We sell household goods through DIY stores and want a small electronic safe for the home. Buyers keep cash, jewellery, passports and small papers in it, and most will bolt it down in a cupboard.

1. Volume is 50,000 a year. It sells at the cheap end, so cost decides between solutions that meet the rest.
2. It must stand on a shelf 400 mm wide, 300 high and 300 deep, including everything that sticks out in front. One person carries it home: 9 kg at most, empty.
3. Clear room behind the shut door: at least 300 mm wide, 200 high and 170 deep.
4. The door must open to at least 90 degrees. At 90 degrees nothing on it may stand out past the side of the safe.
5. The owner opens it with a code that he can change. It runs on household cells and shows when the code is accepted, when the cells are low and when a new code is being set. With flat cells, a key must open it.
6. Shutting and locking must need no power. Turning effort: 0.5 N m at most.
7. When locked, it must stand a forced turn of 3 N m and a pull of 200 N on whatever the hand grips.
8. Once it is bolted down, knocks on the case or a punch driven at the controls must not release it.
9. It bolts to a wall or a floor with M8 anchors, fitted from inside.
10. It is used in dry rooms at 5 to 40 °C. No fire or burglary rating is wanted.
11. The maker is a sheet-metal shop with its own plastics moulding. Its press brake can't fold inside a corner that is already closed, and it can't emboss or die-cut plastic film.

# The design

**What a hand can do to the front**

The hand grips a knob, so the knob sets the load cases: 3 N m of forced turn and 200 N of pull. The mass limit sets the skin. Walls, floor, back and front edges add up to about 0.43 m² of sheet. In 1.5 mm steel that is 0.43 × 1.5 × 7.85 = 5.1 kg, and the whole safe comes to about 7.5 kg. Sheet of 2 mm adds 1.7 kg and breaks the 9 kg limit, so the skin is 1.5 mm DC01.

**A box whose own edges frame the door**

The body is 350 x 250 x 250 mm. A separate door frame would need a seam round 1.2 m of visible front, all of it to be ground. Instead the sheet itself folds in to a 21 mm border, and the front's only welds are its four mitres.

Wrapping all four sides from one blank would close the ring round the brake's punch. So the shell is a U of two sides and top with three front edges, and the floor brings the fourth. The front edges are folded on the flat blank and the walls last. The top corners are slit for 24 mm behind the front, because the punch can't reach there, and are welded with the mitres. The back is a flat plate on the rear edges.

**A door with hidden hinges**

Hinges outside the front would be cheap, but their pins could be cut. The door is therefore a 304 x 204 mm plate, set back 12 mm in the opening with a 2 mm gap. It turns on two hidden shoulder screws, 11 mm behind its inner face and 16.4 mm in from its edge. That edge swings 3 mm past the side of the opening, so the hinge-side lip stops level with the door's face. The other side folds on into a stop behind the door.

Taken as a beam between bolts and hinges, a 3 mm plate sags about 0.3 mm at the knob under the 200 N pull. A 1.5 mm plate would sag eight times as much, 2.5 mm, so the door is 3 mm.

**The hand moves the bolts; the cells only allow it**

Two 18 mm bolts reach behind the stop, on axes 18 mm from the door. They must draw in far enough to clear the stop. A crank of 14.5 mm radius, turned 90 degrees, moves them 2 × 14.5 × sin 45° = 20.5 mm, which leaves 2.5 mm of clearance.

If the slide drags with 20 N, that stroke takes 0.41 J. A small solenoid that lifts 4.5 mm at 0.38 N gives under 0.002 J. A geared motor could do the work, but it adds gears and end switches. So the knob drives the bolts and the solenoid only lifts a blocker out of the slide's way. Locking then needs no power: the slide runs out and the blocker drops. An over-centre spring pushes the slide toward either end with about 6 N, to keep the knob from staying just short of locked. That works only if friction alone stays below 6 N, which is to be tested.

At the ends of travel, 3 N m puts 3000 / 10.25 = 293 N on the crank pin. The 3 mm crank in S355 then sees about 160 MPa, since the pin's load also twists it. At 2 mm it would be at yield.

**A blocker that resists knocks**

The blocker hangs from above, 3.5 mm deep in the slide's path, so a drop onto the base seats it harder. A plain pin could still be jarred up while someone forces the knob. The slide therefore has a toe that enters a groove in the blocker and lets it rise only 0.5 mm. The push there is 3000 / 12.4 = about 240 N. Two steel shelves of one folded bracket carry it to the door, so the solenoid sees none of it.

The coil is 5 V, 5 W, so 5 ohms. Four AA cells worn to 1.2 V, with about 1 ohm in the circuit, give 4.8 / 6 = 0.8 A. The lowest pull I expect there is 0.38 N. Against it stand 0.11 N of weight and 0.23 N of spring. That is tight, so the blocker is hollow.

**Flat cells and a punched spindle**

The key turns a cam that lifts the same blocker, which saves a second way into the bolt work. The keyhole sits under a snap-on strip. A steel bush, welded through the door, carries the spindle; its 10.2 mm bore stops the spindle's 12 mm hexagon head. The slide has a 13 mm window behind the spindle, so a spindle driven in doesn't push on it.

**One front for knob, keyhole and keys**

An ABS fascia of 206 x 100 mm covers every hole in the door and is screwed on from inside. Twelve moulded keys would each need a guide. One polycarbonate film with twelve domes does the job over ordinary switches. The shop is to form it hot and rout its outline. Three light pipes show the lamps.

**Behind the door**

The tallest lock parts stand about 37 mm off the door. An ABS cover with its ceiling at 40 mm clears them and carries the cells. The button for a new code is under the battery lid, so it can only be reached with the door open.

A cell put in backwards would be charged by the other three, and could leak or burst. Each plus end of the bay therefore has two moulded guards. They overlap the edges of the contact leaf, which would otherwise spring about 1.3 mm forward and meet a flat end. Their lips are 0.65 mm thick there. A cell's button stands out at least 1 mm, so it can reach about 0.3 mm past the lips, and the leaf at the cell's other end presses it into contact. The flat end of a reversed cell stops at the lips and makes no contact.

**How the pieces are made at 50,000 a year**

- Shell and floor are blanked and folded, the back and door pierced and blanked in one stroke; all are powder-coated after welding.
- Slide, cam and brackets come from press tools. This asks for holes kept away from bends and for round corners.
- Bolts, crank pin, posts, bush and spindle are cold-headed in soft C10C, which can be peened or welded.
- Fascia, knob, covers and lid are moulded in ABS with draft and even walls.
- Lock parts carry pegs that place them in holes in the door before welding. The pegs are 2.5 mm long and stay inside the 3 mm plate.

Catalogue parts are the cam lock with two keys, solenoid, hinge screws, reset button, grommet, cells and fasteners.

**Order of assembly**

1. Weld the hinge bosses, shell, floor and back; grind, coat and lay in the mat.
2. Weld brackets, bolt guide, bush and posts to the door and coat it.
3. Fit lock and cam, then the loaded fascia, then knob and crank.
4. Pass the bolts through their guide, seat the slide, and add its spring and clip.
5. Screw in the solenoid with its blocker, then the control board, then the cover with cells and lid.
6. Hang the open door on its pins, try code and key, and snap on the keyhole strip.

**Check against the brief**

1. Cost: not costed. Parts, tools and labour must be priced before release.
2. Size and mass: met. 350 x 250 mm, 259 mm deep with the knob pulled out; about 7.5 kg.
3. Room: met. 344 x 245 mm, and 191 mm deep behind the cover. An A4 sheet, 210 mm across, lies flat on the floor below the cover, but not behind it.
4. Door: met once the emergency key is taken out. It opens 100 degrees; at 90 the knob is about 5 mm inside the line of the side wall, but a key left in the lock stands out past it.
5. Code, lamps and key: to be tested, above all the coil's pull on worn cells. If friction takes the 0.04 N to spare, a stronger coil is needed. The boards are drawn bare; their circuit is still to be designed. On fresh cells at 1.6 V the coil draws 6.4 / 6 = 1.07 A, slightly over its rated 1 A, for about 5 s; its maker must confirm that, or the board must limit the current.
6. Locking without power: met. Effort: 20 N × 14.5 mm = 0.29 N m, to be tested.
7. Forced turn and pull: to be tested. The crank's 160 MPa is below yield. So are the blocker, at 240 × 6.5 / 32 = 49 MPa, and the bracket, whose lower shelf takes 450 N: 450 × 28.5 / 147 = 87 MPa, against 140 for DC01.
8. Knocks: to be tested. Punching: not met yet. A safe that isn't bolted down can be turned over and knocked until the blocker lifts. If the fascia is broken off, a bent wire can enter by the cable slot, which has no steel baffle. A cam lock driven in would leave a 19 mm hole close to the blocker. Both places need steel behind them before release.
9. Anchors: met, with two 9 mm holes in the back and two in the floor.
10. Dry rooms: to be tested. Steel parts are coated, plated, blackened or stainless, apart from bare bearing faces such as the bush's greased bore, and nothing is sealed.
11. Shop limits: met for folding and cutting, by the slit corners and the routed film. The film's domes are not settled: the shop must prove that it can form them hot, or buy them formed.

I accept two more trade-offs for cost. The open door stops on its own jamb, and the key pad comes off only after the bolt work.

design.py (build123d, millimetres) builds the pieces and their assembly, and ends with product, the parts list, where each made piece names the folder of its shop programs. Its other words: bodies: what moves as one, the first standing still; joins: how the copies of a body hold; joints: a tree, each at 0 in the pose drawn; after: joints that move first; holds_by: the pair that keeps a setting, or hand, or load; flexible: thin and springy; stops: copies that meet at the end of a range; loops: pins that close a linkage; followers: pushed along until they touch; springs: their two ends; cables: drawn only; order: each copy with the way it comes from, and how far; show: about six seconds of the product at work; along: threaded on before the wire is fixed; beside: lies by the product; yearly: how many are made in a year; spec: the ratings, loads, sizes and flows of such a product; turn: leaves its place by turning; aside: pushed off its place meanwhile. Part 1 of 2:

FILE: design.py
"""Electronic home safe: folded steel body, key pad, solenoid-blocked bolt slide and key override."""

from functools import cache
from math import asin, atan2, cos, degrees, hypot, radians, sin, sqrt, tan

from build123d import *


# Body: the front lies at y = 0
WIDTH, HEIGHT, DEPTH = 350, 250, 250
MIDDLE = HEIGHT / 2
BORDER, RECESS = 21, 12
SHEET, SHEET_R = 1.5, 1.5
EDGE_R = SHEET + SHEET_R
WALL_END = DEPTH - SHEET  # the back lies on the rear edges of shell and floor
SEAM = 0.15  # each edge stands back from a mitre, which is welded and ground
RELIEF_END, RELIEF_BACK = 24, 2.1  # the top corners are slit along the frame, which closes beyond the punch's end, and are welded and ground with the mitres
LAP_H, LAP_FROM = 18, 6  # the floor's flanges inside the side walls
ANCHOR_D = 9  # clearance for M8 anchor bolts
ANCHOR_X, ANCHOR_Y, ANCHOR_Z = 110, 140, 170
MAT_W, MAT_D, MAT_T, MAT_R, MAT_Y = 340, 206, 2, 5, 142

# Door and hinges; a "depth" counts from the door's inner face into the safe
DOOR_T = 3
DOOR_GAP = 2
DOOR_W, DOOR_H = WIDTH - 2 * (BORDER + DOOR_GAP), HEIGHT - 2 * (BORDER + DOOR_GAP)
DOOR_BACK = RECESS + DOOR_T
DOOR_SWING = 100  # until the door's face meets the right jamb
HINGE_X, HINGE_Y = 135.6, 26
LUG_T, LUG_R, LUG_REACH, LUG_LEG, LUG_CORNER = 3, 3, 20, 20, 2
LUG_W = 2 * (HINGE_Y - DOOR_BACK)
PIVOT_D, PIVOT_L, PIVOT_THREAD = 8, 10, 11  # ISO 7379 shoulder screw with M6 thread
THRUST_T, THRUST_PLAY = 1.6, 1  # M8 nylon washer
STOP_W, STOP_D, SILL_D = 12, 8, 19
BOSS_D, BOSS_L, BOSS_NOTCH = 18, 20, 18.1  # a notch in each sill places the hinge boss and props its free end
PEG_L = 2.5  # pegs place the welded parts of the lock in holes of the door

# Face of each frame edge, as (distance from the outer wall, y)
FRAME = [(0, EDGE_R), (0, 0), (BORDER, 0)]
SILL = FRAME + [(BORDER, SILL_D)]
HINGE_JAMB = FRAME + [(BORDER, RECESS)]
LOCK_JAMB = FRAME + [(BORDER, DOOR_BACK), (BORDER + STOP_W, DOOR_BACK), (BORDER + STOP_W, DOOR_BACK + STOP_D)]

# Fascia: places count from its centre, heights from the door's face
FASCIA_X, AXIS_Z = -39, 137
FASCIA_L, FASCIA_W, FASCIA_CORNER, FASCIA_BOW = 206, 100, 12, 143
FASCIA_WALL, DRAFT = 2.5, 1
RIM_H, RIM_LEAN, CROWN_H, CROWN_L, CROWN_W = 10.5, 0.5, 13, 190, 71
STEP_FROM, STEP_TO, STEP_W, STEP_DEEP = -7, 5.5, 84, 0.8
PANEL_H, PANEL_L, PANEL_WIDE, PANEL_NARROW, PANEL_KNEE, PANEL_CORNER, PANEL_SLOPE = 18, 187, 82, 65, -21.5, 5, 23
WELL_U, WELL_D, WELL_MOUTH, WELL_BEVEL = -53.5, 56, 63, 2.5
KEYHOLE_U, KEYHOLE_W = 5.5, 21
POCKET_L, POCKET_H, KEY_HOLE = 60, 6, 16
SNAP_V, SNAP_W, SNAP_T, SNAP_BARB, NAIL_W, NAIL_H = 18, 7, 1.2, 0.6, 9, 1.5
FASCIA_SCREWS, FASCIA_PILOT = [(-76, -30), (-76, 30), (82, -38), (82, 38)], 10.8

# Key pad
FILM_U, FILM_L, FILM_W, FILM_DEEP, FILM_CORNERS = 55, 74, 61, 0.7, (1, 3.5)
FILM_T, FILM_PLAY = 0.26, 0.3  # 0.2 film on 0.06 of adhesive
FILM_H = PANEL_H - FILM_DEEP
KEY_U, KEY_L, KEY_W, KEY_RISE, KEY_PITCH, ROW_PITCH = 61, 14.5, 10.5, 0.6, 17.3, 13.5
KEYS = [(KEY_U + column * KEY_PITCH, (1.5 - row) * ROW_PITCH) for row in range(4) for column in (-1, 0, 1)]
LAMP_U, LAMP_L, LAMP_W, LAMP_PITCH = 26.5, 7.5, 2.2, 19
LAMPS = [(LAMP_U, k * LAMP_PITCH) for k in (1, 0, -1)]
WINDOW_L, WINDOW_W = LAMP_L + 2 * FILM_PLAY, LAMP_W + 2 * FILM_PLAY  # the film's holes clear the lamps wherever it is laid
BOARD_T, BOARD_CORNER, SWITCH_H, SWITCH_ROOM = 1.6, 2, 7.4, 7.5  # 6 x 6 x 7.3 tactile switches, as they stand on the board
KEY_BOARD_U, KEY_BOARD_L, KEY_BOARD_W = 55.5, 69, 63
KEY_BOARD_H = FILM_H + KEY_RISE - 0.15 - SWITCH_H
KEY_BOARD_SCREWS = [(KEY_U + k * KEY_PITCH, side * ROW_PITCH) for k in (-1.5, 0.5) for side in (-1, 1)]
RIBBON_V, RIBBON_WAYS, RIBBON_PITCH = -28.5, 11, 2  # JST PH plug
RIBBON_SLOT, GROMMET_WALL, GROMMET_LIP = (31, 11), 2, 1.5

# Knob, crank and slide
KNOB_X = FASCIA_X + WELL_U
KNOB_D, KNOB_SEAT, KNOB_FACE, GRIP_H = 52, 3, 9.5, 20
GRIP_W, GRIP_KNEE, GRIP_BLEND, GRIP_DRAFT = 19.5, 4, 9, 2
KNOB_WALL, HUB_D = 2.5, 17
SPINDLE_D, SPINDLE_HEX, SQUARE, SQUARE_OVER = 10, 12, 7, 9.4
BUSH_D, BUSH_SPIGOT, BUSH_BORE, BUSH_DEPTH, END_PLAY = 16, 13.5, 10.2, 12.2, 0.6  # the play, between bare ends, takes up the scatter of the headed bush and spindle
CRANK_R, CRANK_T, CRANK_HUB, CRANK_TIP, KNOB_TURN = 14.5, 3, 11, 8.5, 90
CRANK_DEPTH = BUSH_DEPTH + END_PLAY
CRANK_ANGLE = 90 + KNOB_TURN / 2
PIN_AT = (CRANK_R * cos(radians(CRANK_ANGLE)), CRANK_R * sin(radians(CRANK_ANGLE)))
TRAVEL = -2 * PIN_AT[0]
PIN_D, PIN_TAIL, SLOT_PLAY, RIVET_PLAY = 8, 5, 0.4, 0.1
PLATE_T, PLATE_R = 2, 2  # sheet of slide, cam and solenoid bracket, and the usual bend radius
SLIDE_DEPTH, SLIDE_HALF, FLANGE_X, TAB_W, TAB_DEPTH, TAB_CORNER, SLIDE_LEG, SLIDE_TAIL = 28, 43, -131, 24, 9, 4, 37.5, 10
SPINDLE_WINDOW = 13  # a spindle that is punched in passes through the slide
BOLT_D, BOLT_L, BOLT_TAIL, BOLT_PITCH, BOLT_DEPTH = 18, 29, 9, 60, 18
BOLT_Z = [AXIS_Z - BOLT_PITCH / 2, AXIS_Z + BOLT_PITCH / 2]
GUIDE_X, GUIDE_T, GUIDE_L, GUIDE_H, GUIDE_HOLE, GUIDE_CORNER = -135, 3, 90, 32, 19, 5
GUIDE_PEG_W, GUIDE_PEG_PITCH, GUIDE_PEG_HOLE = 5, 36, 6
POST_X, POST_Z, POST_D = -66, 109, 12
TOGGLE_AT, TOGGLE_HOLE = (-12, -10), 2  # the knob spring's tail in the locked slide, from the post
TOGGLE_WIRE, TOGGLE_R, TOGGLE_ARM, TOGGLE_COILS, TOGGLE_PITCH, TOGGLE_FREE = 1.4, 4.8, 22, 2, 1.5, 22  # it is wound 22 degrees more open than it sits
TOGGLE_EYE, TOGGLE_KNEE, TOGGLE_TAIL = 290, 3, 9
WASHER_T, LOCK_WASHER_T, CLIP_GROOVE, CLIP_T = 1.6, 0.4, 7, 0.9  # M6 and M8 washers, M3 lock washer, DIN 6799 clip
TOGGLE_DEPTH = SLIDE_DEPTH + PLATE_T + WASHER_T
CLIP_DEPTH = TOGGLE_DEPTH + TOGGLE_WIRE + 0.3

# Override lock (19 mm cam lock, 16 across flats), blocker and solenoid; the blocker hangs into the slide's way and is lifted to open
LOCK_X = FASCIA_X + KEYHOLE_U
LOCK_D, LOCK_FLATS, LOCK_PLAY, LOCK_L, LOCK_HEAD, PLUG_D = 19, 16, 0.2, 20, 23, 13
KEY_TURN = 80  # the blocker is home 10 degrees before the lock's own stop
BLOCKER_X, BLOCKER_TIP, BLOCKER_DEPTH = -60, AXIS_Z + 9, 28.5  # the lock stands between the tip and the ribbon's slot
BLOCKER_D, BLOCKER_BORE, BLOCKER_HOLLOW, COLLAR_D, COLLAR_T = 8, 6.2, 17, 10, 5
STROKE, OVERLAP, BLOCKER_GAP = 4.5, 3.5, 2
CATCH_LIP, CATCH_W, CATCH_D, TOE_L, TOE_W = 1, 3.2, 6.4, 1.5, 2  # a forced slide hooks its toe into the blocker's groove
CAM_DEPTH, CAM_R, CAM_W, CAM_ROOT, CAM_CRANK = 18, 28, 14, 9.5, 7
CAM_ANGLE = 180 + KEY_TURN - degrees(asin((BLOCKER_TIP + STROKE - CAM_W / 2 - AXIS_Z) / CAM_R))
SHELF_L, SHELF_PITCH, BRACKET_H, BRACKET_R, BRACKET_CORNER, BRACKET_LEAN = 21, 7.5, 36, 1.5, 3, 10
BRACKET_PEG_W, BRACKET_PEG_HOLE = 4, 4.7
BLOCKER_RISE = SHELF_PITCH + PLATE_T + OVERLAP + STROKE
SHELF_Z = BLOCKER_TIP + BLOCKER_RISE  # the face of the bracket that the blocker's collar rests on
LINK_D, LINK_L, LINK_WALL, LINK_HOLE, LINK_DROP = 2, 10, 0.4, 2.2, 2.5  # ISO 8752 spring pin, tight in the plunger and loose in the blocker
COIL_L, COIL_W, COIL_H, COIL_T, COIL_AXIS, COIL_HOLES = 30, 16, 14, 1.2, 7.9, 15
PLUNGER_D, PLUNGER_PIN, PLUNGER_CLIP, PLUNGER_FORK, PLUNGER_STROKE = 5.5, 2, 5, 6, 10
PLUNGER_EYE = PLUNGER_CLIP + PLUNGER_FORK / 2 + 0.3  # above the frame, when pulled in
SPRING_D, SPRING_WIRE, SPRING_COILS, SPRING_FITTED, SPRING_FREE = 7, 0.3, 4, PLUNGER_CLIP + STROKE, 13.3
COIL_DROP = LINK_DROP + PLUNGER_EYE + STROKE  # from the collar's shelf to the solenoid
COIL_SCREWS = [-COIL_DROP - (COIL_L + side * COIL_HOLES) / 2 for side in (-1, 1)]

# Control board; its places count from its centre, with y downward
BOARD_X, BOARD_Z, BOARD_L, BOARD_W, STANDOFF_L, STANDOFF_D = 14, 145, 60, 50, 10, 4.2
BOARD_DEPTH = STANDOFF_L - DOOR_T
BOARD_SCREWS = [(x, y) for x in (-25, 25) for y in (-20, 20)]
PLUG_PITCH = 2.5  # JST XH plugs
COIL_PITCH = 2 * PLUG_PITCH  # the coil's plug has three ways with the middle one empty, so it can't be swapped with the cells'
BATTERY_PLUG, COIL_PLUG, RESET_PLUG = (20, 1.5), (-23, 7), (13, -19)
BUZZER_AT = (-11, -13)
RIBBON_PLUG = (FASCIA_X + KEY_U - BOARD_X, 20)

# Inner cover; its places count from its centre, with y downward
COVER_X, COVER_Z, COVER_L, COVER_W, COVER_H, COVER_CORNER, COVER_WALL = -13, 149, 252, 150, 42, 10, 2
COVER_SCREWS, COVER_HOLE = [(x, y) for x in (-86, 86) for y in (-64, 64)], 5.5  # wide, for posts that lean
COVER_POST_D, COVER_POST_L = 8, 34
LEAD_D, COMB_AT, COMB_PITCH, COMB_SLOT, COMB_H = 1.4, (38, -50), 4, 1.2, 7  # the comb grips the cover's four leads
CELL_D, CELL_L, CELL_PITCH, CELL_SPACE = 14.3, 50.3, 15.5, 4  # AA (LR6) cells
BAY_U, BAY_FLOOR, CELL_RISE, BAY_DRAFT = 88, 18, 14.4, 0.5
BAY_L, BAY_W = CELL_L + 2 * CELL_SPACE, 4 * CELL_PITCH
CELLS = [(k - 1.5) * CELL_PITCH for k in range(4)]
SIGN_X, SIGN_L, SIGN_W, SIGN_H = 19, 6, 1.2, 0.5  # plus and minus on the bay's floor
RESET_D, RESET_ROOM, RESET_FLOOR = 7, 20, 28  # the reset button stands on a step under the battery lid
RESET_AT = (BAY_U, (BAY_W + RESET_ROOM) / 2)
RIB_T, RIB_SLOT = 1.5, 1
CONTACT_T, CONTACT_R, CONTACT_H, LEAF_W, LEAF_ROOT, LEAF_LEAD = 0.3, 1.8, 16, 8, 3.5, 6
LEAF_FREE = 7  # degrees that a leaf is bent further than it sits against the cell
TAG_W, TAG_REACH, TAG_HOLE_D, TAG_Y = 4, 7, 1.6, -1.3  # the tag stands off the floor at 45 degrees, so that it can be soldered
TAG = [(0, CONTACT_T / 2), (TAG_Y, CONTACT_T / 2), (TAG_Y - TAG_REACH, CONTACT_T / 2 + TAG_REACH)]
END_LEAVES, BRIDGE_LEAVES = [0], [-CELL_PITCH / 2, CELL_PITCH / 2]
END_SEATS, BRIDGE_SEATS = [(-1, CELLS[0]), (-1, CELLS[-1])], [(1, -CELL_PITCH), (-1, 0), (1, CELL_PITCH)]  # left or right wall, y
LEAF = [(0, CONTACT_T / 2), (LEAF_ROOT, CONTACT_T / 2), (CELL_RISE, CELL_SPACE + 0.1), (CELL_RISE + LEAF_LEAD, 0.5)]
GUARD = [((1.1, 5), (4.3, 5.8)), ((4.1, 5), (3.1, 5.8))]  # wall and lip beside a plus leaf, each from and to: off the bay's end wall, off the cell's axis
LID_PLAY, LID_TAB_X, LID_TAB_W = 0.2, 14, 8
LATCH_W, LATCH_T, LATCH_REACH, LATCH_DROP, LATCH_BARB, LATCH_PRELOAD = 14, 1.6, 8, 17, 1.2, 0.3
FINGER_L, FINGER_DEEP = 10, 4  # the recess behind the latch, whose floor the barb catches under

UP = (Align.CENTER, Align.CENTER, Align.MIN)
DOWN = (Align.CENTER, Align.CENTER, Align.MAX)


def level(z):
    return Plane.XY.offset(z)


def downward(z):
    """A sketch plane that looks down from height z; its y is reversed."""
    return Plane((0, 0, z), x_dir=(1, 0, 0), z_dir=(0, 0, -1))


def folded(corners, thickness, radius):
    """Section of a folded strip; the corners lie on its middle plane."""
    with BuildSketch() as section:
        with BuildLine():
            FilletPolyline(*corners, radius=radius + thickness / 2)
        trace(line_width=thickness)
    return section.sketch


def rounded(corners):
    """An outline through (x, y) or (x, y, radius) corners."""
    with BuildSketch() as outline:
        with BuildLine():
            Polyline(*[corner[:2] for corner in corners], close=True)
        make_face()
        for x, y, radius in (corner for corner in corners if len(corner) == 3):
            fillet(outline.vertices().sort_by_distance((x, y, 0))[0], radius)
    return outline.sketch if outline.face().normal_at().Z > 0 else Sketch([-outline.face()])


def turned(profile):
    """A round body about z from its (radius, z) profile."""
    with BuildPart() as body:
        with BuildSketch(Plane.XZ):
            add(rounded(profile))
        revolve(axis=Axis.Z)
    return body.part


# ---- Body ----

def frame_line(corners):
    """The face of a frame edge; the third fold, at the door stop, is hollow."""
    with BuildLine() as line:
        FilletPolyline(*corners, radius=[EDGE_R, EDGE_R, SHEET_R, EDGE_R][:len(corners) - 2])
    return line.wire()


def frame_edge(length, corners):
    """One mitred edge of the door frame, along z."""
    half = length / 2 - SEAM
    skin = Shell.extrude(frame_line(corners).moved(Pos(Z=EDGE_R - half)), (0, 0, 2 * (half - EDGE_R)))
    with BuildPart() as mitres:
        with BuildSketch(Plane.XZ):
            Polygon((-1, -half - 1), (half, 0), (-1, half + 1), align=None)
        extrude(amount=2 * SILL_D, both=True)
    with BuildPart() as frame:
        thicken([face for whole in skin.faces() for face in (whole & mitres.part).faces()], SHEET)
    return frame.part


WALL_X, LAP_X = (WIDTH - SHEET) / 2, (WIDTH - 3 * SHEET) / 2
SHELL_SECTION = [(-WALL_X, EDGE_R + SEAM), (-WALL_X, HEIGHT - SHEET / 2), (WALL_X, HEIGHT - SHEET / 2), (WALL_X, EDGE_R + SEAM)]
FLOOR_SECTION = [(-LAP_X, LAP_H), (-LAP_X, SHEET / 2), (LAP_X, SHEET / 2), (LAP_X, LAP_H)]
FLOOR_RELIEF = [(WIDTH / 2 - EDGE_R - SEAM, EDGE_R), (WIDTH / 2 - 4 * SHEET, LAP_FROM - SHEET), (WIDTH / 2 - 4 * SHEET, LAP_FROM)]  # from the sill to a flange


def make_shell():
    with BuildPart() as shell:
        with BuildSketch(Plane.XZ.offset(-WALL_END)):
            add(folded(SHELL_SECTION, SHEET, SHEET_R))
        extrude(amount=WALL_END - RELIEF_END, dir=(0, -1, 0))
        with BuildSketch(Plane.XZ.offset(-RELIEF_END)):
            with Locations((0, HEIGHT - SHEET / 2)):
                Rectangle(WIDTH - 2 * RELIEF_BACK, SHEET)
            with Locations(SHELL_SECTION[0], SHELL_SECTION[-1]):
                Rectangle(SHEET, HEIGHT - RELIEF_BACK - EDGE_R - SEAM, align=(Align.CENTER, Align.MIN))
        extrude(amount=RELIEF_END - EDGE_R, dir=(0, -1, 0))
        add(Pos(-WIDTH / 2, 0, MIDDLE) * frame_edge(HEIGHT, LOCK_JAMB))
        add(Pos(WIDTH / 2, 0, MIDDLE) * Rot(0, 180, 0) * frame_edge(HEIGHT, HINGE_JAMB))
        add(Pos(0, 0, HEIGHT) * Rot(0, 90, 0) * frame_edge(WIDTH, SILL))
        with Locations((HINGE_X, HINGE_Y, HEIGHT - BORDER)):
            Cylinder(BOSS_NOTCH / 2, BORDER, mode=Mode.SUBTRACT)
    return shell.part


def make_floor():
    with BuildPart() as floor:
        with BuildSketch(Plane.XZ.offset(-WALL_END)):
            add(folded(FLOOR_SECTION, SHEET, SHEET_R))
        extrude(amount=WALL_END - LAP_FROM, dir=(0, -1, 0))
        with BuildSketch():
            add(rounded(FLOOR_RELIEF + [(-x, y) for x, y in reversed(FLOOR_RELIEF)]))
        extrude(amount=SHEET)
        add(Rot(0, -90, 0) * frame_edge(WIDTH, SILL))
        with Locations((HINGE_X, HINGE_Y, BORDER)):
            Cylinder(BOSS_NOTCH / 2, BORDER, mode=Mode.SUBTRACT)
        with Locations((-ANCHOR_X, ANCHOR_Y), (ANCHOR_X, ANCHOR_Y)):
            Hole(ANCHOR_D / 2)
    return floor.part


BACK_W, BACK_H, BACK_R = WIDTH - SHEET, HEIGHT - SHEET, EDGE_R - SHEET / 2  # it covers half of each edge, and the weld fills the corner


def make_back():
    with BuildPart() as back:
        with BuildSketch():
            with Locations((0, MIDDLE)):
                RectangleRounded(BACK_W, BACK_H, BACK_R)
            with Locations((-ANCHOR_X, ANCHOR_Z), (ANCHOR_X, ANCHOR_Z)):
                Circle(ANCHOR_D / 2, mode=Mode.SUBTRACT)
        extrude(amount=SHEET)
    return back.part


def make_mat():
    with BuildPart() as mat:
        with BuildSketch():
            RectangleRounded(MAT_W, MAT_D, MAT_R)
            with Locations((-ANCHOR_X, ANCHOR_Y - MAT_Y), (ANCHOR_X, ANCHOR_Y - MAT_Y)):
                Circle(ANCHOR_D, mode=Mode.SUBTRACT)
        extrude(amount=MAT_T)
    return mat.part


# ---- Door and hinges ----

# The solenoid bracket is drawn about the blocker and the collar's face, with the blocker's tip toward +z
BRACKET_WALL, COLLAR_SHELF, TIP_SHELF = -COIL_AXIS - PLATE_T / 2, PLATE_T / 2, PLATE_T / 2 + SHELF_PITCH
BRACKET_PEGS = [(0, TIP_SHELF), (BRACKET_WALL, -COIL_DROP - BRACKET_PEG_W)]

DOOR_HOLES = [(KNOB_X, AXIS_Z - MIDDLE, BUSH_SPIGOT + 0.2), (POST_X, POST_Z - MIDDLE, PIN_D + 0.2)]  # x, y and diameter, all behind the fascia
DOOR_HOLES += [(GUIDE_X + GUIDE_T / 2, AXIS_Z + side * GUIDE_PEG_PITCH / 2 - MIDDLE, GUIDE_PEG_HOLE) for side in (-1, 1)]
DOOR_HOLES += [(BLOCKER_X - x, SHELF_Z - z - MIDDLE, BRACKET_PEG_HOLE) for x, z in BRACKET_PEGS]
DOOR_HOLES += [(FASCIA_X + u, AXIS_Z + v - MIDDLE, 3.4) for u, v in FASCIA_SCREWS]
DOOR_HOLES += [(BOARD_X + x, BOARD_Z - y - MIDDLE, STANDOFF_D) for x, y in BOARD_SCREWS]
LOCK_AT, RIBBON_AT = (LOCK_X, AXIS_Z - MIDDLE), (FASCIA_X + KEY_U, AXIS_Z + RIBBON_V - MIDDLE)


def lock_section(play):
    with BuildSketch() as section:
        Circle((LOCK_D + play) / 2)
        Rectangle(2 * LOCK_D, LOCK_FLATS + play, mode=Mode.INTERSECT)
    return section.sketch


def make_door():
    with BuildPart() as door:
        with BuildSketch():
            RectangleRounded(DOOR_W, DOOR_H, DOOR_T / 2)
            for x, y, diameter in DOOR_HOLES:
                with Locations((x, y)):
                    Circle(diameter / 2, mode=Mode.SUBTRACT)
            with Locations(LOCK_AT):
                add(lock_section(LOCK_PLAY), mode=Mode.SUBTRACT)
            with Locations(RIBBON_AT):
                SlotOverall(*RIBBON_SLOT, mode=Mode.SUBTRACT)
        extrude(amount=DOOR_T)
    return door.part


LUG_SECTION = [(LUG_W / 2, LUG_T / 2), (LUG_T / 2 - LUG_REACH, LUG_T / 2), (LUG_T / 2 - LUG_REACH, LUG_LEG)]
LUG_HOLE = PIVOT_D + 0.3

def make_hinge_bracket():
    with BuildPart() as bracket:
        with BuildSketch(Plane.XZ):
            add(folded(LUG_SECTION, LUG_T, LUG_R))
        extrude(amount=LUG_W / 2, both=True)
        fillet(bracket.edges().filter_by(Axis.Z).group_by(Axis.X)[-1], LUG_CORNER)
        fillet(bracket.edges().filter_by(Axis.X).group_by(Axis.Z)[-1], LUG_CORNER)
        Hole(LUG_HOLE / 2)
    return bracket.part


HINGE_BOSS = [(0, -BOSS_L), (BOSS_D / 2, -BOSS_L, 0.4), (BOSS_D / 2, 0, 0.4), (0, 0)]
BOSS_TAP, BOSS_DRILL = 13, 16  # M6


def make_hinge_boss():
    with BuildPart() as boss:
        add(turned(HINGE_BOSS))
        CounterBoreHole(5 / 2, 6 / 2, BOSS_TAP, BOSS_DRILL)
    return boss.part

def peg(middle, width):
    """Corners of a peg under the edge y = 0, from left to right."""
    return [(middle - width / 2, 0), (middle - width / 2, -PEG_L), (middle + width / 2, -PEG_L), (middle + width / 2, 0)]


GUIDE_OUTLINE = [(-GUIDE_L / 2, 0), *peg(-GUIDE_PEG_PITCH / 2, GUIDE_PEG_W), *peg(GUIDE_PEG_PITCH / 2, GUIDE_PEG_W), (GUIDE_L / 2, 0),
                 (GUIDE_L / 2, GUIDE_H, GUIDE_CORNER), (-GUIDE_L / 2, GUIDE_H, GUIDE_CORNER)]


def make_bolt_guide():
    with BuildPart() as guide:
        with BuildSketch():
            add(rounded(GUIDE_OUTLINE))
            with Locations((0, BOLT_DEPTH)), GridLocations(BOLT_PITCH, 0, 2, 1):
                Circle(GUIDE_HOLE / 2, mode=Mode.SUBTRACT)
        extrude(amount=GUIDE_T)
    return guide.part


POST_END = CLIP_DEPTH + 2.7
GUIDE_POST = [(0, -PEG_L), (PIN_D / 2, -PEG_L, 0.5), (PIN_D / 2, 0), (POST_D / 2, 0), (POST_D / 2, SLIDE_DEPTH - 0.1, 0.5), (PIN_D / 2, SLIDE_DEPTH - 0.1),
              (PIN_D / 2, POST_END, 0.8), (0, POST_END)]


def make_guide_post():
    with BuildPart() as post:
        add(turned(GUIDE_POST))
        with BuildSketch(level(CLIP_DEPTH)):
            Circle(PIN_D)
            Circle(CLIP_GROOVE / 2, mode=Mode.SUBTRACT)
        extrude(amount=CLIP_T + 0.1, mode=Mode.SUBTRACT)
    return post.part


COVER_POST = [(0, 0), (5.5, 0), (5.5, 2.5, 0.5), (COVER_POST_D / 2, 2.5, 0.5), (COVER_POST_D / 2, COVER_POST_L, 0.4), (0, COVER_POST_L)]
COVER_POST_TAP, COVER_POST_DRILL = 9, 12  # M4


def make_cover_post():
    with BuildPart() as post:
        add(turned(COVER_POST))
        with Locations((0, 0, COVER_POST_L)):
            CounterBoreHole(3.3 / 2, 2, COVER_POST_TAP, COVER_POST_DRILL)
    return post.part


# ---- Fascia and key pad ----

def bowed(length, width, corner):
    """An outline with straight long sides and bowed ends."""
    x, y = length / 2 - FASCIA_BOW + sqrt(FASCIA_BOW**2 - width**2 / 4), width / 2
    with BuildSketch() as outline:
        with BuildLine():
            for side in (1, -1):
                ThreePointArc((side * x, -side * y), (side * length / 2, 0), (side * x, side * y))
                Line((side * x, side * y), (-side * x, side * y))
        make_face()
        fillet(outline.vertices(), corner)
    return outline.sketch


def fascia_base(inset):
    """The rim and the crown that rises from it."""
    with BuildPart() as base:
        for height, lean in ((0, inset), (RIM_H - inset, inset + RIM_LEAN)):
            with BuildSketch(level(height)):
                add(bowed(FASCIA_L - 2 * lean, FASCIA_W - 2 * lean, FASCIA_CORNER - lean))
        with BuildSketch(level(CROWN_H - inset)):
            add(bowed(CROWN_L, CROWN_W, PANEL_CORNER))
        loft(ruled=True)
    return base.part


def fascia_panel(inset):
    """The raised panel, wide round the knob and narrow round the keys."""
    foot = RIM_H - 0.5 - inset
    grow = (PANEL_H - foot) * tan(radians(PANEL_SLOPE)) - inset / cos(radians(PANEL_SLOPE))
    x, wide, narrow, corner = PANEL_L / 2 + grow, PANEL_WIDE / 2 + grow, PANEL_NARROW / 2 + grow, PANEL_CORNER + grow
    half = [(x, narrow, corner), (KEYHOLE_U - KEYHOLE_W / 2, narrow), (PANEL_KNEE + grow / 4, wide, 2 * corner), (-x, wide, corner)]
    with BuildPart() as panel:
        with BuildSketch(level(foot)):
            add(rounded(half + [(u, -v, *r) for u, v, *r in reversed(half)]))
        extrude(amount=PANEL_H - inset - foot, taper=PANEL_SLOPE)
        fillet(panel.faces().sort_by(Axis.Z)[-1].edges(), 1)
    return panel.part


def film_corners(play):
    x, y = FILM_L / 2 - play, FILM_W / 2 - play
    return [(FILM_U - x, -y, FILM_CORNERS[0]), (FILM_U + x, -y, FILM_CORNERS[1]), (FILM_U + x, y, FILM_CORNERS[1]), (FILM_U - x, y, FILM_CORNERS[0])]


@cache
def fascia_outside():
    rim = FASCIA_W / 2 - RIM_LEAN
    slope = degrees(atan2(CROWN_H - RIM_H, rim - CROWN_W / 2))
    strip = [(STEP_FROM - 8, 4), (STEP_TO, STEP_W / 2 - rim), (FASCIA_L, STEP_W / 2 - rim), (FASCIA_L, 4)]
    with BuildPart() as step:
        with BuildSketch(downward(0.2)):
            add(rounded([(u, -v) for u, v in strip]))
        extrude(amount=STEP_DEEP + 0.2, taper=55)
    step = Pos(0, rim, RIM_H) * Rot(-slope, 0, 0) * step.part
    with BuildPart() as outside:
        add(fascia_base(0))
        fillet(outside.edges().filter_by_position(Axis.Z, RIM_H - 0.1, RIM_H + 0.1), 0.8)
        add([step, step.mirror(Plane.XZ)], mode=Mode.SUBTRACT)
        add(fascia_panel(0))
        with Locations((WELL_U, 0)):
            add(turned([(0, FASCIA_WALL), (WELL_D / 2 - 0.4, FASCIA_WALL, 0.8), (WELL_D / 2, PANEL_H - WELL_BEVEL), (WELL_MOUTH / 2, PANEL_H), (0, PANEL_H)]), mode=Mode.SUBTRACT)
        for length, floor in ((FASCIA_W, CROWN_H), (POCKET_L, POCKET_H)):  # seat of the keyhole cover
            with BuildSketch(downward(PANEL_H)), Locations((KEYHOLE_U, 0)):
                Rectangle(KEYHOLE_W, length)
            extrude(amount=PANEL_H - floor, taper=DRAFT / 2, mode=Mode.SUBTRACT)
        with BuildSketch(level(FILM_H)):
            add(rounded(film_corners(0)))
        extrude(amount=FILM_DEEP, mode=Mode.SUBTRACT)
    return outside.part


@cache
def fascia_inside():
    """The hollow behind the fascia, with its bosses and through holes"""
    ceiling = PANEL_H - FASCIA_WALL
    with BuildPart() as inside:
        add([fascia_base(FASCIA_WALL), fascia_panel(FASCIA_WALL)])
        with Locations((WELL_U, 0)):
            add(turned([(0, 0), (WELL_D / 2 + 1.8, 0, 2), (WELL_D / 2 + 2.2, ceiling - 2), (WELL_D / 2 + 4.5, ceiling + 0.5), (0, ceiling + 0.5)]), mode=Mode.SUBTRACT)
        with BuildSketch(downward(PANEL_H)), Locations((KEYHOLE_U, 0)):
            RectangleRounded(KEYHOLE_W + 4.6, POCKET_L + 2 * FASCIA_WALL, 1)
        extrude(amount=PANEL_H - POCKET_H + 2, taper=DRAFT, mode=Mode.SUBTRACT)
        for places, foot, boss, pilot, deep in ((FASCIA_SCREWS[:2], 0, 6.6, 2.3, ceiling), (FASCIA_SCREWS[2:], 0, 6.6, 2.3, FASCIA_PILOT), (KEY_BOARD_SCREWS, KEY_BOARD_H, 5, 1.7, SWITCH_H)):
            with BuildSketch(downward(PANEL_H)), Locations(*places):
                Circle(boss / 2)
            extrude(amount=PANEL_H - foot, taper=DRAFT / 2, mode=Mode.SUBTRACT)
            with BuildSketch(level(foot)), Locations(*places):
                Circle(pilot / 2)
            extrude(amount=deep, taper=DRAFT / 2)
        with BuildSketch():
            with Locations((WELL_U, 0)):
                Circle(BUSH_SPIGOT / 2 + 0.5)
            with Locations((KEYHOLE_U, 0)):
                Circle(KEY_HOLE / 2)
                with GridLocations(KEYHOLE_W, 2 * SNAP_V, 2, 2):
                    Rectangle(6, SNAP_W + 1)
        extrude(amount=POCKET_H)
        with BuildSketch(level(ceiling - 1)):
            with Locations(*KEYS):
                RectangleRounded(SWITCH_ROOM, SWITCH_ROOM, 1)
            with Locations(*LAMPS):
                SlotOverall(LAMP_L, LAMP_W)
        extrude(amount=FASCIA_WALL + 1)
    return inside.part


def make_fascia():
    with BuildPart() as fascia:
        add(fascia_outside())
        add(fascia_inside(), mode=Mode.SUBTRACT)
    return fascia.part


CAP_W, CAP_LAND, BARB_H = KEYHOLE_W - 0.4, 0.8, POCKET_H - 0.6
CAP_END = PANEL_NARROW / 2 + (PANEL_H - CROWN_H - CAP_LAND) * tan(radians(PANEL_SLOPE))


def keyhole_cover_block():
    """The cover's outside, carried down to its barbs."""
    half = [(CAP_END + 0.1, BARB_H), (CAP_END, CROWN_H + CAP_LAND), (PANEL_NARROW / 2, PANEL_H, 1)]
    with BuildPart() as block:
        with BuildSketch(Plane.YZ):
            add(rounded(half + [(-v, *rest) for v, *rest in reversed(half)]))
        extrude(amount=CAP_W, both=True)
        with BuildSketch(level(BARB_H)):
            Rectangle(CAP_W, FASCIA_W)
        extrude(amount=PANEL_H, taper=DRAFT / 2, mode=Mode.INTERSECT)
    return block.part


def make_keyhole_cover():
    """A fingernail in the notch at its lower end prises it off; the barbs have ramps both ways."""
    x, under = CAP_W / 2, PANEL_H - 2
    with BuildPart() as cover:
        add(keyhole_cover_block())
        with BuildSketch(Plane.YZ):
            Rectangle(FASCIA_W, 2 * CROWN_H)
            with Locations((0, CROWN_H)):
                Trapezoid(PANEL_NARROW, under - CROWN_H, 90 - PANEL_SLOPE, align=(Align.CENTER, Align.MIN))
        extrude(amount=CAP_W, both=True, mode=Mode.SUBTRACT)
        with Locations((0, -CAP_END, CROWN_H)):
            Box(NAIL_W, 4 * FASCIA_WALL, NAIL_H, align=UP, mode=Mode.SUBTRACT)
        with BuildPart(mode=Mode.PRIVATE) as arm:
            with BuildSketch(Plane.XZ):
                add(rounded([(x - SNAP_T - 0.1, under), (x - SNAP_T + 0.2, BARB_H - 2.6), (x - 0.2, BARB_H - 2.6), (x + SNAP_BARB, BARB_H - 0.4),
                             (x + SNAP_BARB, BARB_H), (x, BARB_H + SNAP_BARB), (x - 0.1, under)]))
            extrude(amount=SNAP_W, both=True)
            with BuildSketch(downward(under)):
                Rectangle(2 * CAP_W, SNAP_W)
            extrude(amount=under, taper=DRAFT / 2, mode=Mode.INTERSECT)
        with GridLocations(0, 2 * SNAP_V, 1, 2), PolarLocations(0, 2):
            add(arm.part)
    return cover.part


def make_key_film():
    with BuildPart() as film:
        with BuildSketch():
            add(rounded(film_corners(FILM_PLAY)))
            with Locations(*LAMPS):
                SlotOverall(WINDOW_L, WINDOW_W, mode=Mode.SUBTRACT)
        extrude(amount=FILM_T)
        for height, mode in ((FILM_T, Mode.ADD), (0, Mode.SUBTRACT)):
            with BuildSketch(level(height)), Locations(*KEYS):
                SlotOverall(KEY_L, KEY_W)
            extrude(amount=KEY_RISE, taper=45, mode=mode)
    return film.part


LIGHT_BAR_H = PANEL_H - FASCIA_WALL - KEY_BOARD_H - 1.7  # underside of the bar above the key board


def make_light_guide():
    """Three light pipes on a bar, which stands on the key board."""
    with BuildPart() as guide:
        with BuildSketch(level(LIGHT_BAR_H)):
            RectangleRounded(4, 2 * LAMP_PITCH, 1)
            with GridLocations(0, LAMP_PITCH, 1, 3):
                SlotOverall(LAMP_L + 1, LAMP_W + 1.8)
        extrude(amount=1.5)
        with BuildSketch(level(LIGHT_BAR_H + 1.5)), GridLocations(0, LAMP_PITCH, 1, 3):
            SlotOverall(LAMP_L - 0.2, LAMP_W - 0.2)
        extrude(amount=FILM_H + FILM_T - KEY_BOARD_H - LIGHT_BAR_H - 1.5, taper=DRAFT)
        with BuildSketch(downward(LIGHT_BAR_H)), GridLocations(0, LAMP_PITCH, 1, 2):
            Circle(1.2)
        extrude(amount=LIGHT_BAR_H, taper=DRAFT)
    return guide.part


def circuit_board(length, width, holes, diameter):
    with BuildPart() as board:
        with BuildSketch():
            RectangleRounded(length, width, BOARD_CORNER)
            with Locations(*holes):
                Circle(diameter / 2, mode=Mode.SUBTRACT)
        extrude(amount=BOARD_T)
    return board.part


def make_key_board():
    return circuit_board(KEY_BOARD_L, KEY_BOARD_W, [(u - KEY_BOARD_U, v) for u, v in KEY_BOARD_SCREWS], 2.7)


def make_control_board():
    return circuit_board(BOARD_L, BOARD_W, BOARD_SCREWS, 3.2)


# ---- Knob and bolt work ----

def grip_outline(inset):
    x, y = GRIP_W / 2, KNOB_D / 2
    half = [(0, y), (0, GRIP_KNEE + x, GRIP_BLEND), (-x, GRIP_KNEE, GRIP_BLEND), (-x, -y)]
    with BuildSketch() as outline:
        add(rounded(half + [(-u, -v, *r) for u, v, *r in half]))
        Circle(KNOB_D / 2 - 0.3, mode=Mode.INTERSECT)
        fillet(outline.vertices().filter_by(lambda v: abs(v.Y) > y - 3), 3.2)
        if inset:
            offset(amount=-inset)
    return outline.sketch


@cache
def knob_outside():
    with BuildPart() as outside:
        with BuildSketch(level(KNOB_SEAT)):
            Circle(KNOB_D / 2 + 0.1)
        extrude(amount=KNOB_FACE - KNOB_SEAT, taper=DRAFT)
        with BuildSketch(level(KNOB_FACE)):
            add(grip_outline(0))
        extrude(amount=GRIP_H - KNOB_FACE, taper=GRIP_DRAFT)
        fillet(outside.faces().sort_by(Axis.Z)[-1].edges(), 1)
    return outside.part


@cache
def knob_inside():
    """The hollow round the hub"""
    with BuildPart() as inside:
        with BuildSketch(level(KNOB_SEAT)):
            Circle(KNOB_D / 2 - KNOB_WALL)
        extrude(amount=KNOB_FACE - KNOB_SEAT - KNOB_WALL, taper=DRAFT)
        with BuildSketch(level(KNOB_FACE - KNOB_WALL)):
            add(grip_outline(KNOB_WALL))
        extrude(amount=GRIP_H - KNOB_FACE, taper=GRIP_DRAFT)
        with BuildSketch(downward(GRIP_H)):
            Circle(HUB_D / 2 + 0.3)
        extrude(amount=GRIP_H - KNOB_SEAT, taper=DRAFT, mode=Mode.SUBTRACT)
    return inside.part


def make_knob():
    with BuildPart() as knob:
        add(knob_outside())
        add([knob_inside(), make_spindle().rotate(Axis.Z, CRANK_ANGLE)], mode=Mode.SUBTRACT)
    return knob.part


def square_hole(turn):
    """Corners of the hole for a square drive."""
    reach = (SQUARE + 0.2) / sqrt(2)
    return [(reach * cos(radians(turn + angle)), reach * sin(radians(turn + angle)), 0.6) for angle in range(45, 360, 90)]


SPINDLE_SHOULDER, SPINDLE_TOP = -DOOR_T - CRANK_DEPTH, GRIP_H - 2.5
SQUARE_END, SPINDLE_TIP = SPINDLE_SHOULDER - CRANK_T + 0.3, -DOOR_T - SLIDE_DEPTH + 2
SPINDLE_NECK = 5.35  # pitch diameter of M6, where the rolled thread runs out
SPINDLE_THREAD = [(0, SPINDLE_TIP), (3, SPINDLE_TIP), (3, SQUARE_END - 1), (SPINDLE_NECK / 2, SQUARE_END - 1)]
SPINDLE = [(SPINDLE_NECK / 2, SQUARE_END), (SQUARE_OVER / 2, SQUARE_END), (SQUARE_OVER / 2, SPINDLE_SHOULDER), (SPINDLE_D / 2, SPINDLE_SHOULDER),
           (SPINDLE_D / 2, KNOB_FACE), (7, KNOB_FACE), (7, SPINDLE_TOP), (0, SPINDLE_TOP)]


def make_spindle():
    """A hexagon head for the knob to be moulded on, a square for the crank, and an M6 thread."""
    with BuildPart() as spindle:
        add(turned(SPINDLE_THREAD + SPINDLE))
        with BuildSketch(level(KNOB_FACE)):
            Circle(SPINDLE_HEX)
            RegularPolygon(SPINDLE_HEX / 2, 6, major_radius=False, mode=Mode.SUBTRACT)
        extrude(amount=SPINDLE_TOP - KNOB_FACE, mode=Mode.SUBTRACT)
        with BuildSketch(level(SQUARE_END)):
            Circle(SPINDLE_D)
            Rectangle(SQUARE, SQUARE, mode=Mode.SUBTRACT)
        extrude(amount=SPINDLE_SHOULDER - SQUARE_END, mode=Mode.SUBTRACT)
    return spindle.part


BUSH_END = -DOOR_T - KNOB_SEAT
BUSH = [(BUSH_SPIGOT / 2, BUSH_END, 0.3), (BUSH_SPIGOT / 2, 0), (BUSH_D / 2, 0), (BUSH_D / 2, BUSH_DEPTH, 0.4)]


def make_bush():
    """A greased steel sleeve through the door; its ends take a push or pull on the knob, and the spindle's head can't pass it."""
    return turned([(BUSH_BORE / 2, BUSH_END), *BUSH, (BUSH_BORE / 2, BUSH_DEPTH)])


def tube(outer, bore, length):
    with BuildPart() as body:
        Cylinder(outer / 2, length, align=UP)
        Hole(bore / 2)
    return body.part


# The knob spring is drawn about its eye, with its coil on +x
TOGGLE_SPREAD = 2 * degrees(asin(hypot(*TOGGLE_AT) / 2 / TOGGLE_ARM))  # between eye and tail, seen from the coil
TOGGLE_WIND = 360 * TOGGLE_COILS + 180 - TOGGLE_SPREAD + degrees(asin(TOGGLE_R / TOGGLE_ARM))
TOGGLE_LEG, TOGGLE_RISE = sqrt(TOGGLE_ARM**2 - TOGGLE_R**2) - TOGGLE_KNEE, TOGGLE_PITCH * TOGGLE_WIND / 360


def make_knob_spring():
    """It spreads the guide post and a hole in the slide apart, and so snaps the slide past centre against either stop."""
    with BuildLine() as first_leg:
        CenterArc((0, 0), TOGGLE_R, 270 - TOGGLE_EYE, TOGGLE_EYE)
        Line((0, -TOGGLE_R), (TOGGLE_ARM, -TOGGLE_R))
    with BuildLine(Plane.XZ) as second_leg:
        FilletPolyline((0, 0), (TOGGLE_LEG + TOGGLE_KNEE, 0), (TOGGLE_LEG + TOGGLE_KNEE, -TOGGLE_KNEE - TOGGLE_TAIL), radius=TOGGLE_KNEE)
    coil_end = Pos(TOGGLE_ARM, 0, TOGGLE_RISE) * Rot(Z=TOGGLE_WIND) * Pos(Y=-TOGGLE_R)
    with BuildPart() as spring:
        for leg in (first_leg.wire(), second_leg.wire().moved(coil_end)):
            with BuildSketch(Plane(leg @ 0, z_dir=leg % 0)):
                Circle(TOGGLE_WIRE / 2)
            sweep(path=leg)
        with Locations((TOGGLE_ARM, 0, -TOGGLE_WIRE / 2 - 0.02)):
            add(tube(2 * TOGGLE_R + TOGGLE_WIRE + 0.04, 2 * TOGGLE_R - TOGGLE_WIRE - 0.04, TOGGLE_RISE + TOGGLE_WIRE + 0.04))
    return spring.part


def crank_outline():
    with BuildSketch() as outline:
        SlotArc(Edge.make_line((0, 0), (CRANK_R, 0)), 2 * CRANK_TIP)
        Circle(CRANK_HUB)
        fillet(outline.vertices().filter_by_position(Axis.X, 1, CRANK_HUB - 1), CRANK_HUB)
    return outline.sketch


def make_crank():
    with BuildPart() as crank:
        with BuildSketch():
            add(crank_outline())
            add(rounded(square_hole(0)), mode=Mode.SUBTRACT)
            with Locations((CRANK_R, 0)):
                Circle((PIN_TAIL + RIVET_PLAY) / 2, mode=Mode.SUBTRACT)
        extrude(amount=CRANK_T)
    return crank.part


def peened(tail, grip, head, high):
    """Profile of a tail below z = 0 that is peened over a plate."""
    return [(0, -grip - high), (head / 2, -grip - high, high / 2), (head / 2, -grip), (tail / 2, -grip), (tail / 2, 0)]


PIN_L = SLIDE_DEPTH + PLATE_T + 1.3 - CRANK_DEPTH - CRANK_T
CRANK_PIN = [(5.5, 0), (5.5, 2.5, 0.5), (PIN_D / 2, 2.5, 0.5), (PIN_D / 2, PIN_L, 0.6), (0, PIN_L)]
BOLT = [(BOLT_D / 2, 0, 0.5), (BOLT_D / 2, BOLT_L, 1.5), (0, BOLT_L)]


def make_crank_pin():
    return turned(peened(PIN_TAIL, CRANK_T, 7.5, 1.4) + CRANK_PIN)


def make_bolt():
    return turned(peened(BOLT_TAIL, PLATE_T, 12, 1.5) + BOLT)


# The slide is drawn about the knob's axis, as it stands when locked
SLIDE_LEFT, SLIDE_FACE = FLANGE_X - KNOB_X, SLIDE_DEPTH + PLATE_T
SLIDE_SECTION = [(SLIDE_LEFT + 2.25 * PLATE_T, PLATE_T / 2), (SLIDE_LEFT + PLATE_T / 2, PLATE_T / 2), (SLIDE_LEFT + PLATE_T / 2, SLIDE_FACE - TAB_DEPTH)]
SLOT_W = PIN_D + SLOT_PLAY
DRIVE_SLOT = [(PIN_AT[0], PIN_AT[1] - 1), (PIN_AT[0], CRANK_R + 1)]
GUIDE_SLOT = [(POST_X - KNOB_X + k, POST_Z - AXIS_Z) for k in (SLOT_PLAY / 2 - TRAVEL, -SLOT_PLAY / 2)]
TAIL_HOLE = Vector(TOGGLE_AT) * (1 - (TOGGLE_HOLE - TOGGLE_WIRE) / 2 / hypot(*TOGGLE_AT))  # the spring's tail bears on its far side
SLIDE_HOLES = [(0, 0, SPINDLE_WINDOW), (POST_X + TAIL_HOLE.X - KNOB_X, POST_Z + TAIL_HOLE.Y - AXIS_Z, TOGGLE_HOLE)]

def slide_corners(tab_end):
    """The plate's outline, with the two bolt tabs reaching to x = tab_end."""
    toe, top = BLOCKER_X - KNOB_X - BLOCKER_D / 2 - BLOCKER_GAP, BLOCKER_TIP + OVERLAP - AXIS_Z
    tail, chin = POST_X - KNOB_X + SLIDE_TAIL, POST_Z - AXIS_Z + SLIDE_TAIL
    leg, notch, tab = SLIDE_LEFT + SLIDE_LEG, SLIDE_LEFT + 3.25 * PLATE_T, SLIDE_HALF - TAB_W
    return [(tab_end, -SLIDE_HALF), (tail, -SLIDE_HALF, 5), (tail, chin, 5), (toe - TOE_L, chin, 3),
            (toe - TOE_L, top - TOE_W, 0.5), (toe, top - TOE_W, 0.4), (toe, top, 0.4), (leg, top, 3), (leg, SLIDE_HALF, 5),
            (tab_end, SLIDE_HALF), (tab_end, tab), (notch, tab, 1.5), (notch, -tab, 1.5), (tab_end, -tab)]

def make_slide():
    with BuildPart() as slide:
        with BuildSketch():
            add(rounded(slide_corners(SLIDE_SECTION[0][0])))
            for ends in (DRIVE_SLOT, GUIDE_SLOT):
                SlotArc(Edge.make_line(*ends), SLOT_W, mode=Mode.SUBTRACT)
            for x, y, diameter in SLIDE_HOLES:
                with Locations((x, y)):
                    Circle(diameter / 2, mode=Mode.SUBTRACT)
        extrude(amount=PLATE_T)
        with BuildSketch(*[Plane.XZ.offset(side * (SLIDE_HALF - TAB_W / 2)) for side in (-1, 1)]):
            add(folded(SLIDE_SECTION, PLATE_T, PLATE_R))
        extrude(amount=TAB_W / 2, both=True)
        fillet(slide.edges().filter_by(Axis.X).group_by(Axis.Z)[-1], TAB_CORNER)
        with Locations(Plane.YZ.offset(SLIDE_LEFT)), Locations((0, SLIDE_FACE - BOLT_DEPTH)), GridLocations(BOLT_PITCH, 0, 2, 1):
            Hole((BOLT_TAIL + RIVET_PLAY) / 2, PLATE_T)
    return slide.part


# ---- Solenoid and key override ----

BRACKET_KNEE = BRACKET_WALL - (COIL_DROP + COLLAR_SHELF) * tan(radians(BRACKET_LEAN))  # keeps the bend away from the guide hole
BRACKET_SECTION = [(BRACKET_WALL, -COIL_DROP - COIL_L), (BRACKET_WALL, -COIL_DROP), (BRACKET_KNEE, COLLAR_SHELF),
                   (SHELF_L / 2, COLLAR_SHELF), (SHELF_L / 2, TIP_SHELF), (-SHELF_L / 2, TIP_SHELF)]
SHELF_HOLE = BLOCKER_D + 0.4


def make_solenoid_bracket():
    """It stands on its edge. Two shelves guide the blocker and take the slide's push; the wall shields collar and coil from the ribbon's slot."""
    with BuildPart() as bracket:
        with BuildSketch(Plane.XZ):
            add(folded(BRACKET_SECTION, PLATE_T, BRACKET_R))
        extrude(amount=BRACKET_H, dir=(0, 1, 0))
        rim = bracket.edges().group_by(Axis.Y)[-1]
        fillet([rim.sort_by_distance((x, BRACKET_H, z))[0] for x, z in (BRACKET_SECTION[0], BRACKET_SECTION[-1])], BRACKET_CORNER)
        with BuildSketch(Plane.XZ):
            for at, turn in zip(BRACKET_PEGS, (0, 90)):
                with Locations(at):
                    Rectangle(BRACKET_PEG_W, PLATE_T, rotation=turn)
        extrude(amount=PEG_L)
        with Locations((0, BLOCKER_DEPTH)):
            Hole(SHELF_HOLE / 2)
        with Locations(Plane.YZ.offset(-COIL_AXIS)), Locations(*[(BLOCKER_DEPTH, z) for z in COIL_SCREWS]):
            Hole(3.4 / 2, PLATE_T)
    return bracket.part


BLOCKER_FLOOR, LINK_HOLE_Z, CATCH_Z = BLOCKER_HOLLOW - COLLAR_T, -LINK_DROP - (LINK_HOLE - LINK_D) / 2, BLOCKER_RISE - CATCH_LIP - CATCH_W
BLOCKER = [(0, BLOCKER_FLOOR), (BLOCKER_BORE / 2, BLOCKER_FLOOR, 1.5), (BLOCKER_BORE / 2, -COLLAR_T), (COLLAR_D / 2, -COLLAR_T, 0.4), (COLLAR_D / 2, 0, 0.4),
           (BLOCKER_D / 2, 0), (BLOCKER_D / 2, BLOCKER_RISE, 0.3), (0, BLOCKER_RISE)]


def make_blocker():
    """A light hollow cap that hangs on the plunger and stands in the slide's way."""
    with BuildPart() as blocker:
        add(turned(BLOCKER))
        with BuildSketch(level(CATCH_Z)):
            Circle(BLOCKER_D)
            Circle(CATCH_D / 2, mode=Mode.SUBTRACT)
        extrude(amount=CATCH_W, mode=Mode.SUBTRACT)
        with Locations(Plane.XZ), Locations((0, LINK_HOLE_Z)):
            Hole(LINK_HOLE / 2)
    return blocker.part


def make_plunger_spring():
    return tube(SPRING_D, SPRING_D - 2 * SPRING_WIRE, SPRING_FITTED)


def on_coil_axis(x):
    """The solenoid is drawn pulled in, with its base on z = 0 and its plunger along x."""
    return Location((x, 0, COIL_AXIS), (0, 90, 0))


def make_solenoid_frame():
    with BuildPart() as frame:
        Box(COIL_L, COIL_W, COIL_T, align=UP)
        with GridLocations(COIL_L - COIL_T, 0, 2, 1):
            Box(COIL_T, COIL_W, COIL_H, align=UP)
        with GridLocations(COIL_HOLES, 0, 2, 1):
            Hole(3 / 2, 2 * COIL_T)
        with Locations(on_coil_axis(-COIL_L / 2)):
            Cylinder(PLUNGER_D / 2, 0.3 * COIL_L, align=UP)  # fixed core, which the plunger meets
            Hole(PLUNGER_PIN / 2 + 0.1)
        with Locations(on_coil_axis(COIL_L / 2)):
            Hole(PLUNGER_D / 2 + 0.1, 2 * COIL_T)
    return frame.part


COIL_LEADS, COIL_STUB = [(COIL_L / 2 - COIL_T - x, COIL_W / 2 + 20, COIL_H - 2) for x in (1.5, 3.5)], 20 + 0.2 * COIL_W


def make_solenoid_coil():
    inside, across = COIL_L - 2 * COIL_T, 2 * (COIL_H - COIL_AXIS)
    with BuildPart() as coil:
        with Locations(on_coil_axis(0)):
            Cylinder(across / 2 - 0.4, inside)
            with Locations((0, 0, 0.5 - inside / 2), (0, 0, inside / 2 - 0.5)):
                Box(across, COIL_W - 0.5, 1)
            Hole(PLUNGER_D / 2 + 0.1)
        with Locations(*[Location(lead, (90, 0, 0)) for lead in COIL_LEADS]):
            Cylinder(0.6, COIL_STUB, align=UP)
    return coil.part


def make_solenoid_plunger():
    clip = COIL_L / 2 + PLUNGER_CLIP
    with BuildPart() as plunger:
        with Locations(on_coil_axis(-0.2 * COIL_L)):
            Cylinder(PLUNGER_D / 2, 0.2 * COIL_L + clip + PLUNGER_FORK, align=UP)
            Cylinder(PLUNGER_PIN / 2, 0.3 * COIL_L + PLUNGER_STROKE + 1, align=DOWN)
        with Locations(on_coil_axis(clip)):
            Cylinder(PLUNGER_D / 2 + 1.6, 0.6, align=UP)
        with Locations(on_coil_axis(clip + PLUNGER_FORK)):
            Box(PLUNGER_D, 0.3 * PLUNGER_D, PLUNGER_FORK - 1, align=DOWN, mode=Mode.SUBTRACT)
        with Locations(Plane.XZ), Locations((COIL_L / 2 + PLUNGER_EYE, COIL_AXIS)):
            Hole(LINK_D / 2)
    return plunger.part


def make_link_pin():
    with BuildPart() as pin:
        Cylinder(LINK_D / 2, LINK_L, align=DOWN)
        chamfer(pin.edges().filter_by(GeomType.CIRCLE), 0.45, LINK_WALL / 2)
        Hole(LINK_D / 2 - LINK_WALL)
        with Locations((0, -LINK_D / 2)):
            Box(0.24, LINK_D, LINK_L, align=DOWN, mode=Mode.SUBTRACT)
    return pin.part


def make_lock_barrel():
    with BuildPart() as barrel:
        Cylinder(LOCK_HEAD / 2, 2.5, align=UP)
        chamfer(barrel.edges().group_by(Axis.Z)[-1], 1)
        with BuildSketch():
            add(lock_section(0))
        extrude(amount=-LOCK_L)
        Hole(PLUG_D / 2 + 0.05)
    return barrel.part


CAM_SEAT = -DOOR_T - CAM_DEPTH


def make_lock_plug():
    with BuildPart() as plug:
        add(turned([(0, 2.5), (PLUG_D / 2, 2.5), (PLUG_D / 2, CAM_SEAT), (3, CAM_SEAT), (3, CAM_SEAT - 12), (0, CAM_SEAT - 12)]))
        with BuildSketch(level(CAM_SEAT)):
            Rectangle(SQUARE, SQUARE)
            Circle(SQUARE_OVER / 2, mode=Mode.INTERSECT)
        extrude(amount=0.2 - PLATE_T)
        Box(2.3, 7.8, 28, mode=Mode.SUBTRACT)  # keyway
    return plug.part


def make_key():
    with BuildPart() as key:
        with BuildSketch():
            Circle(9.5)
            Rectangle(22, 10, align=(Align.MIN, Align.CENTER))
            Rectangle(38, 7.5, align=(Align.MIN, Align.CENTER))
            with Locations((-4.5, 0)):
                Circle(2.5, mode=Mode.SUBTRACT)
            with Locations((30, 4.2)), GridLocations(3, 0, 4, 1):
                RegularPolygon(1.5, 4, mode=Mode.SUBTRACT)
        extrude(amount=2)
    return key.part


CAM_SECTION = [(-CAM_W / 2, PLATE_T / 2), (CAM_ROOT, PLATE_T / 2), (CAM_ROOT + CAM_CRANK, PLATE_T / 2 - CAM_CRANK), (CAM_R + CAM_W / 2, PLATE_T / 2 - CAM_CRANK)]
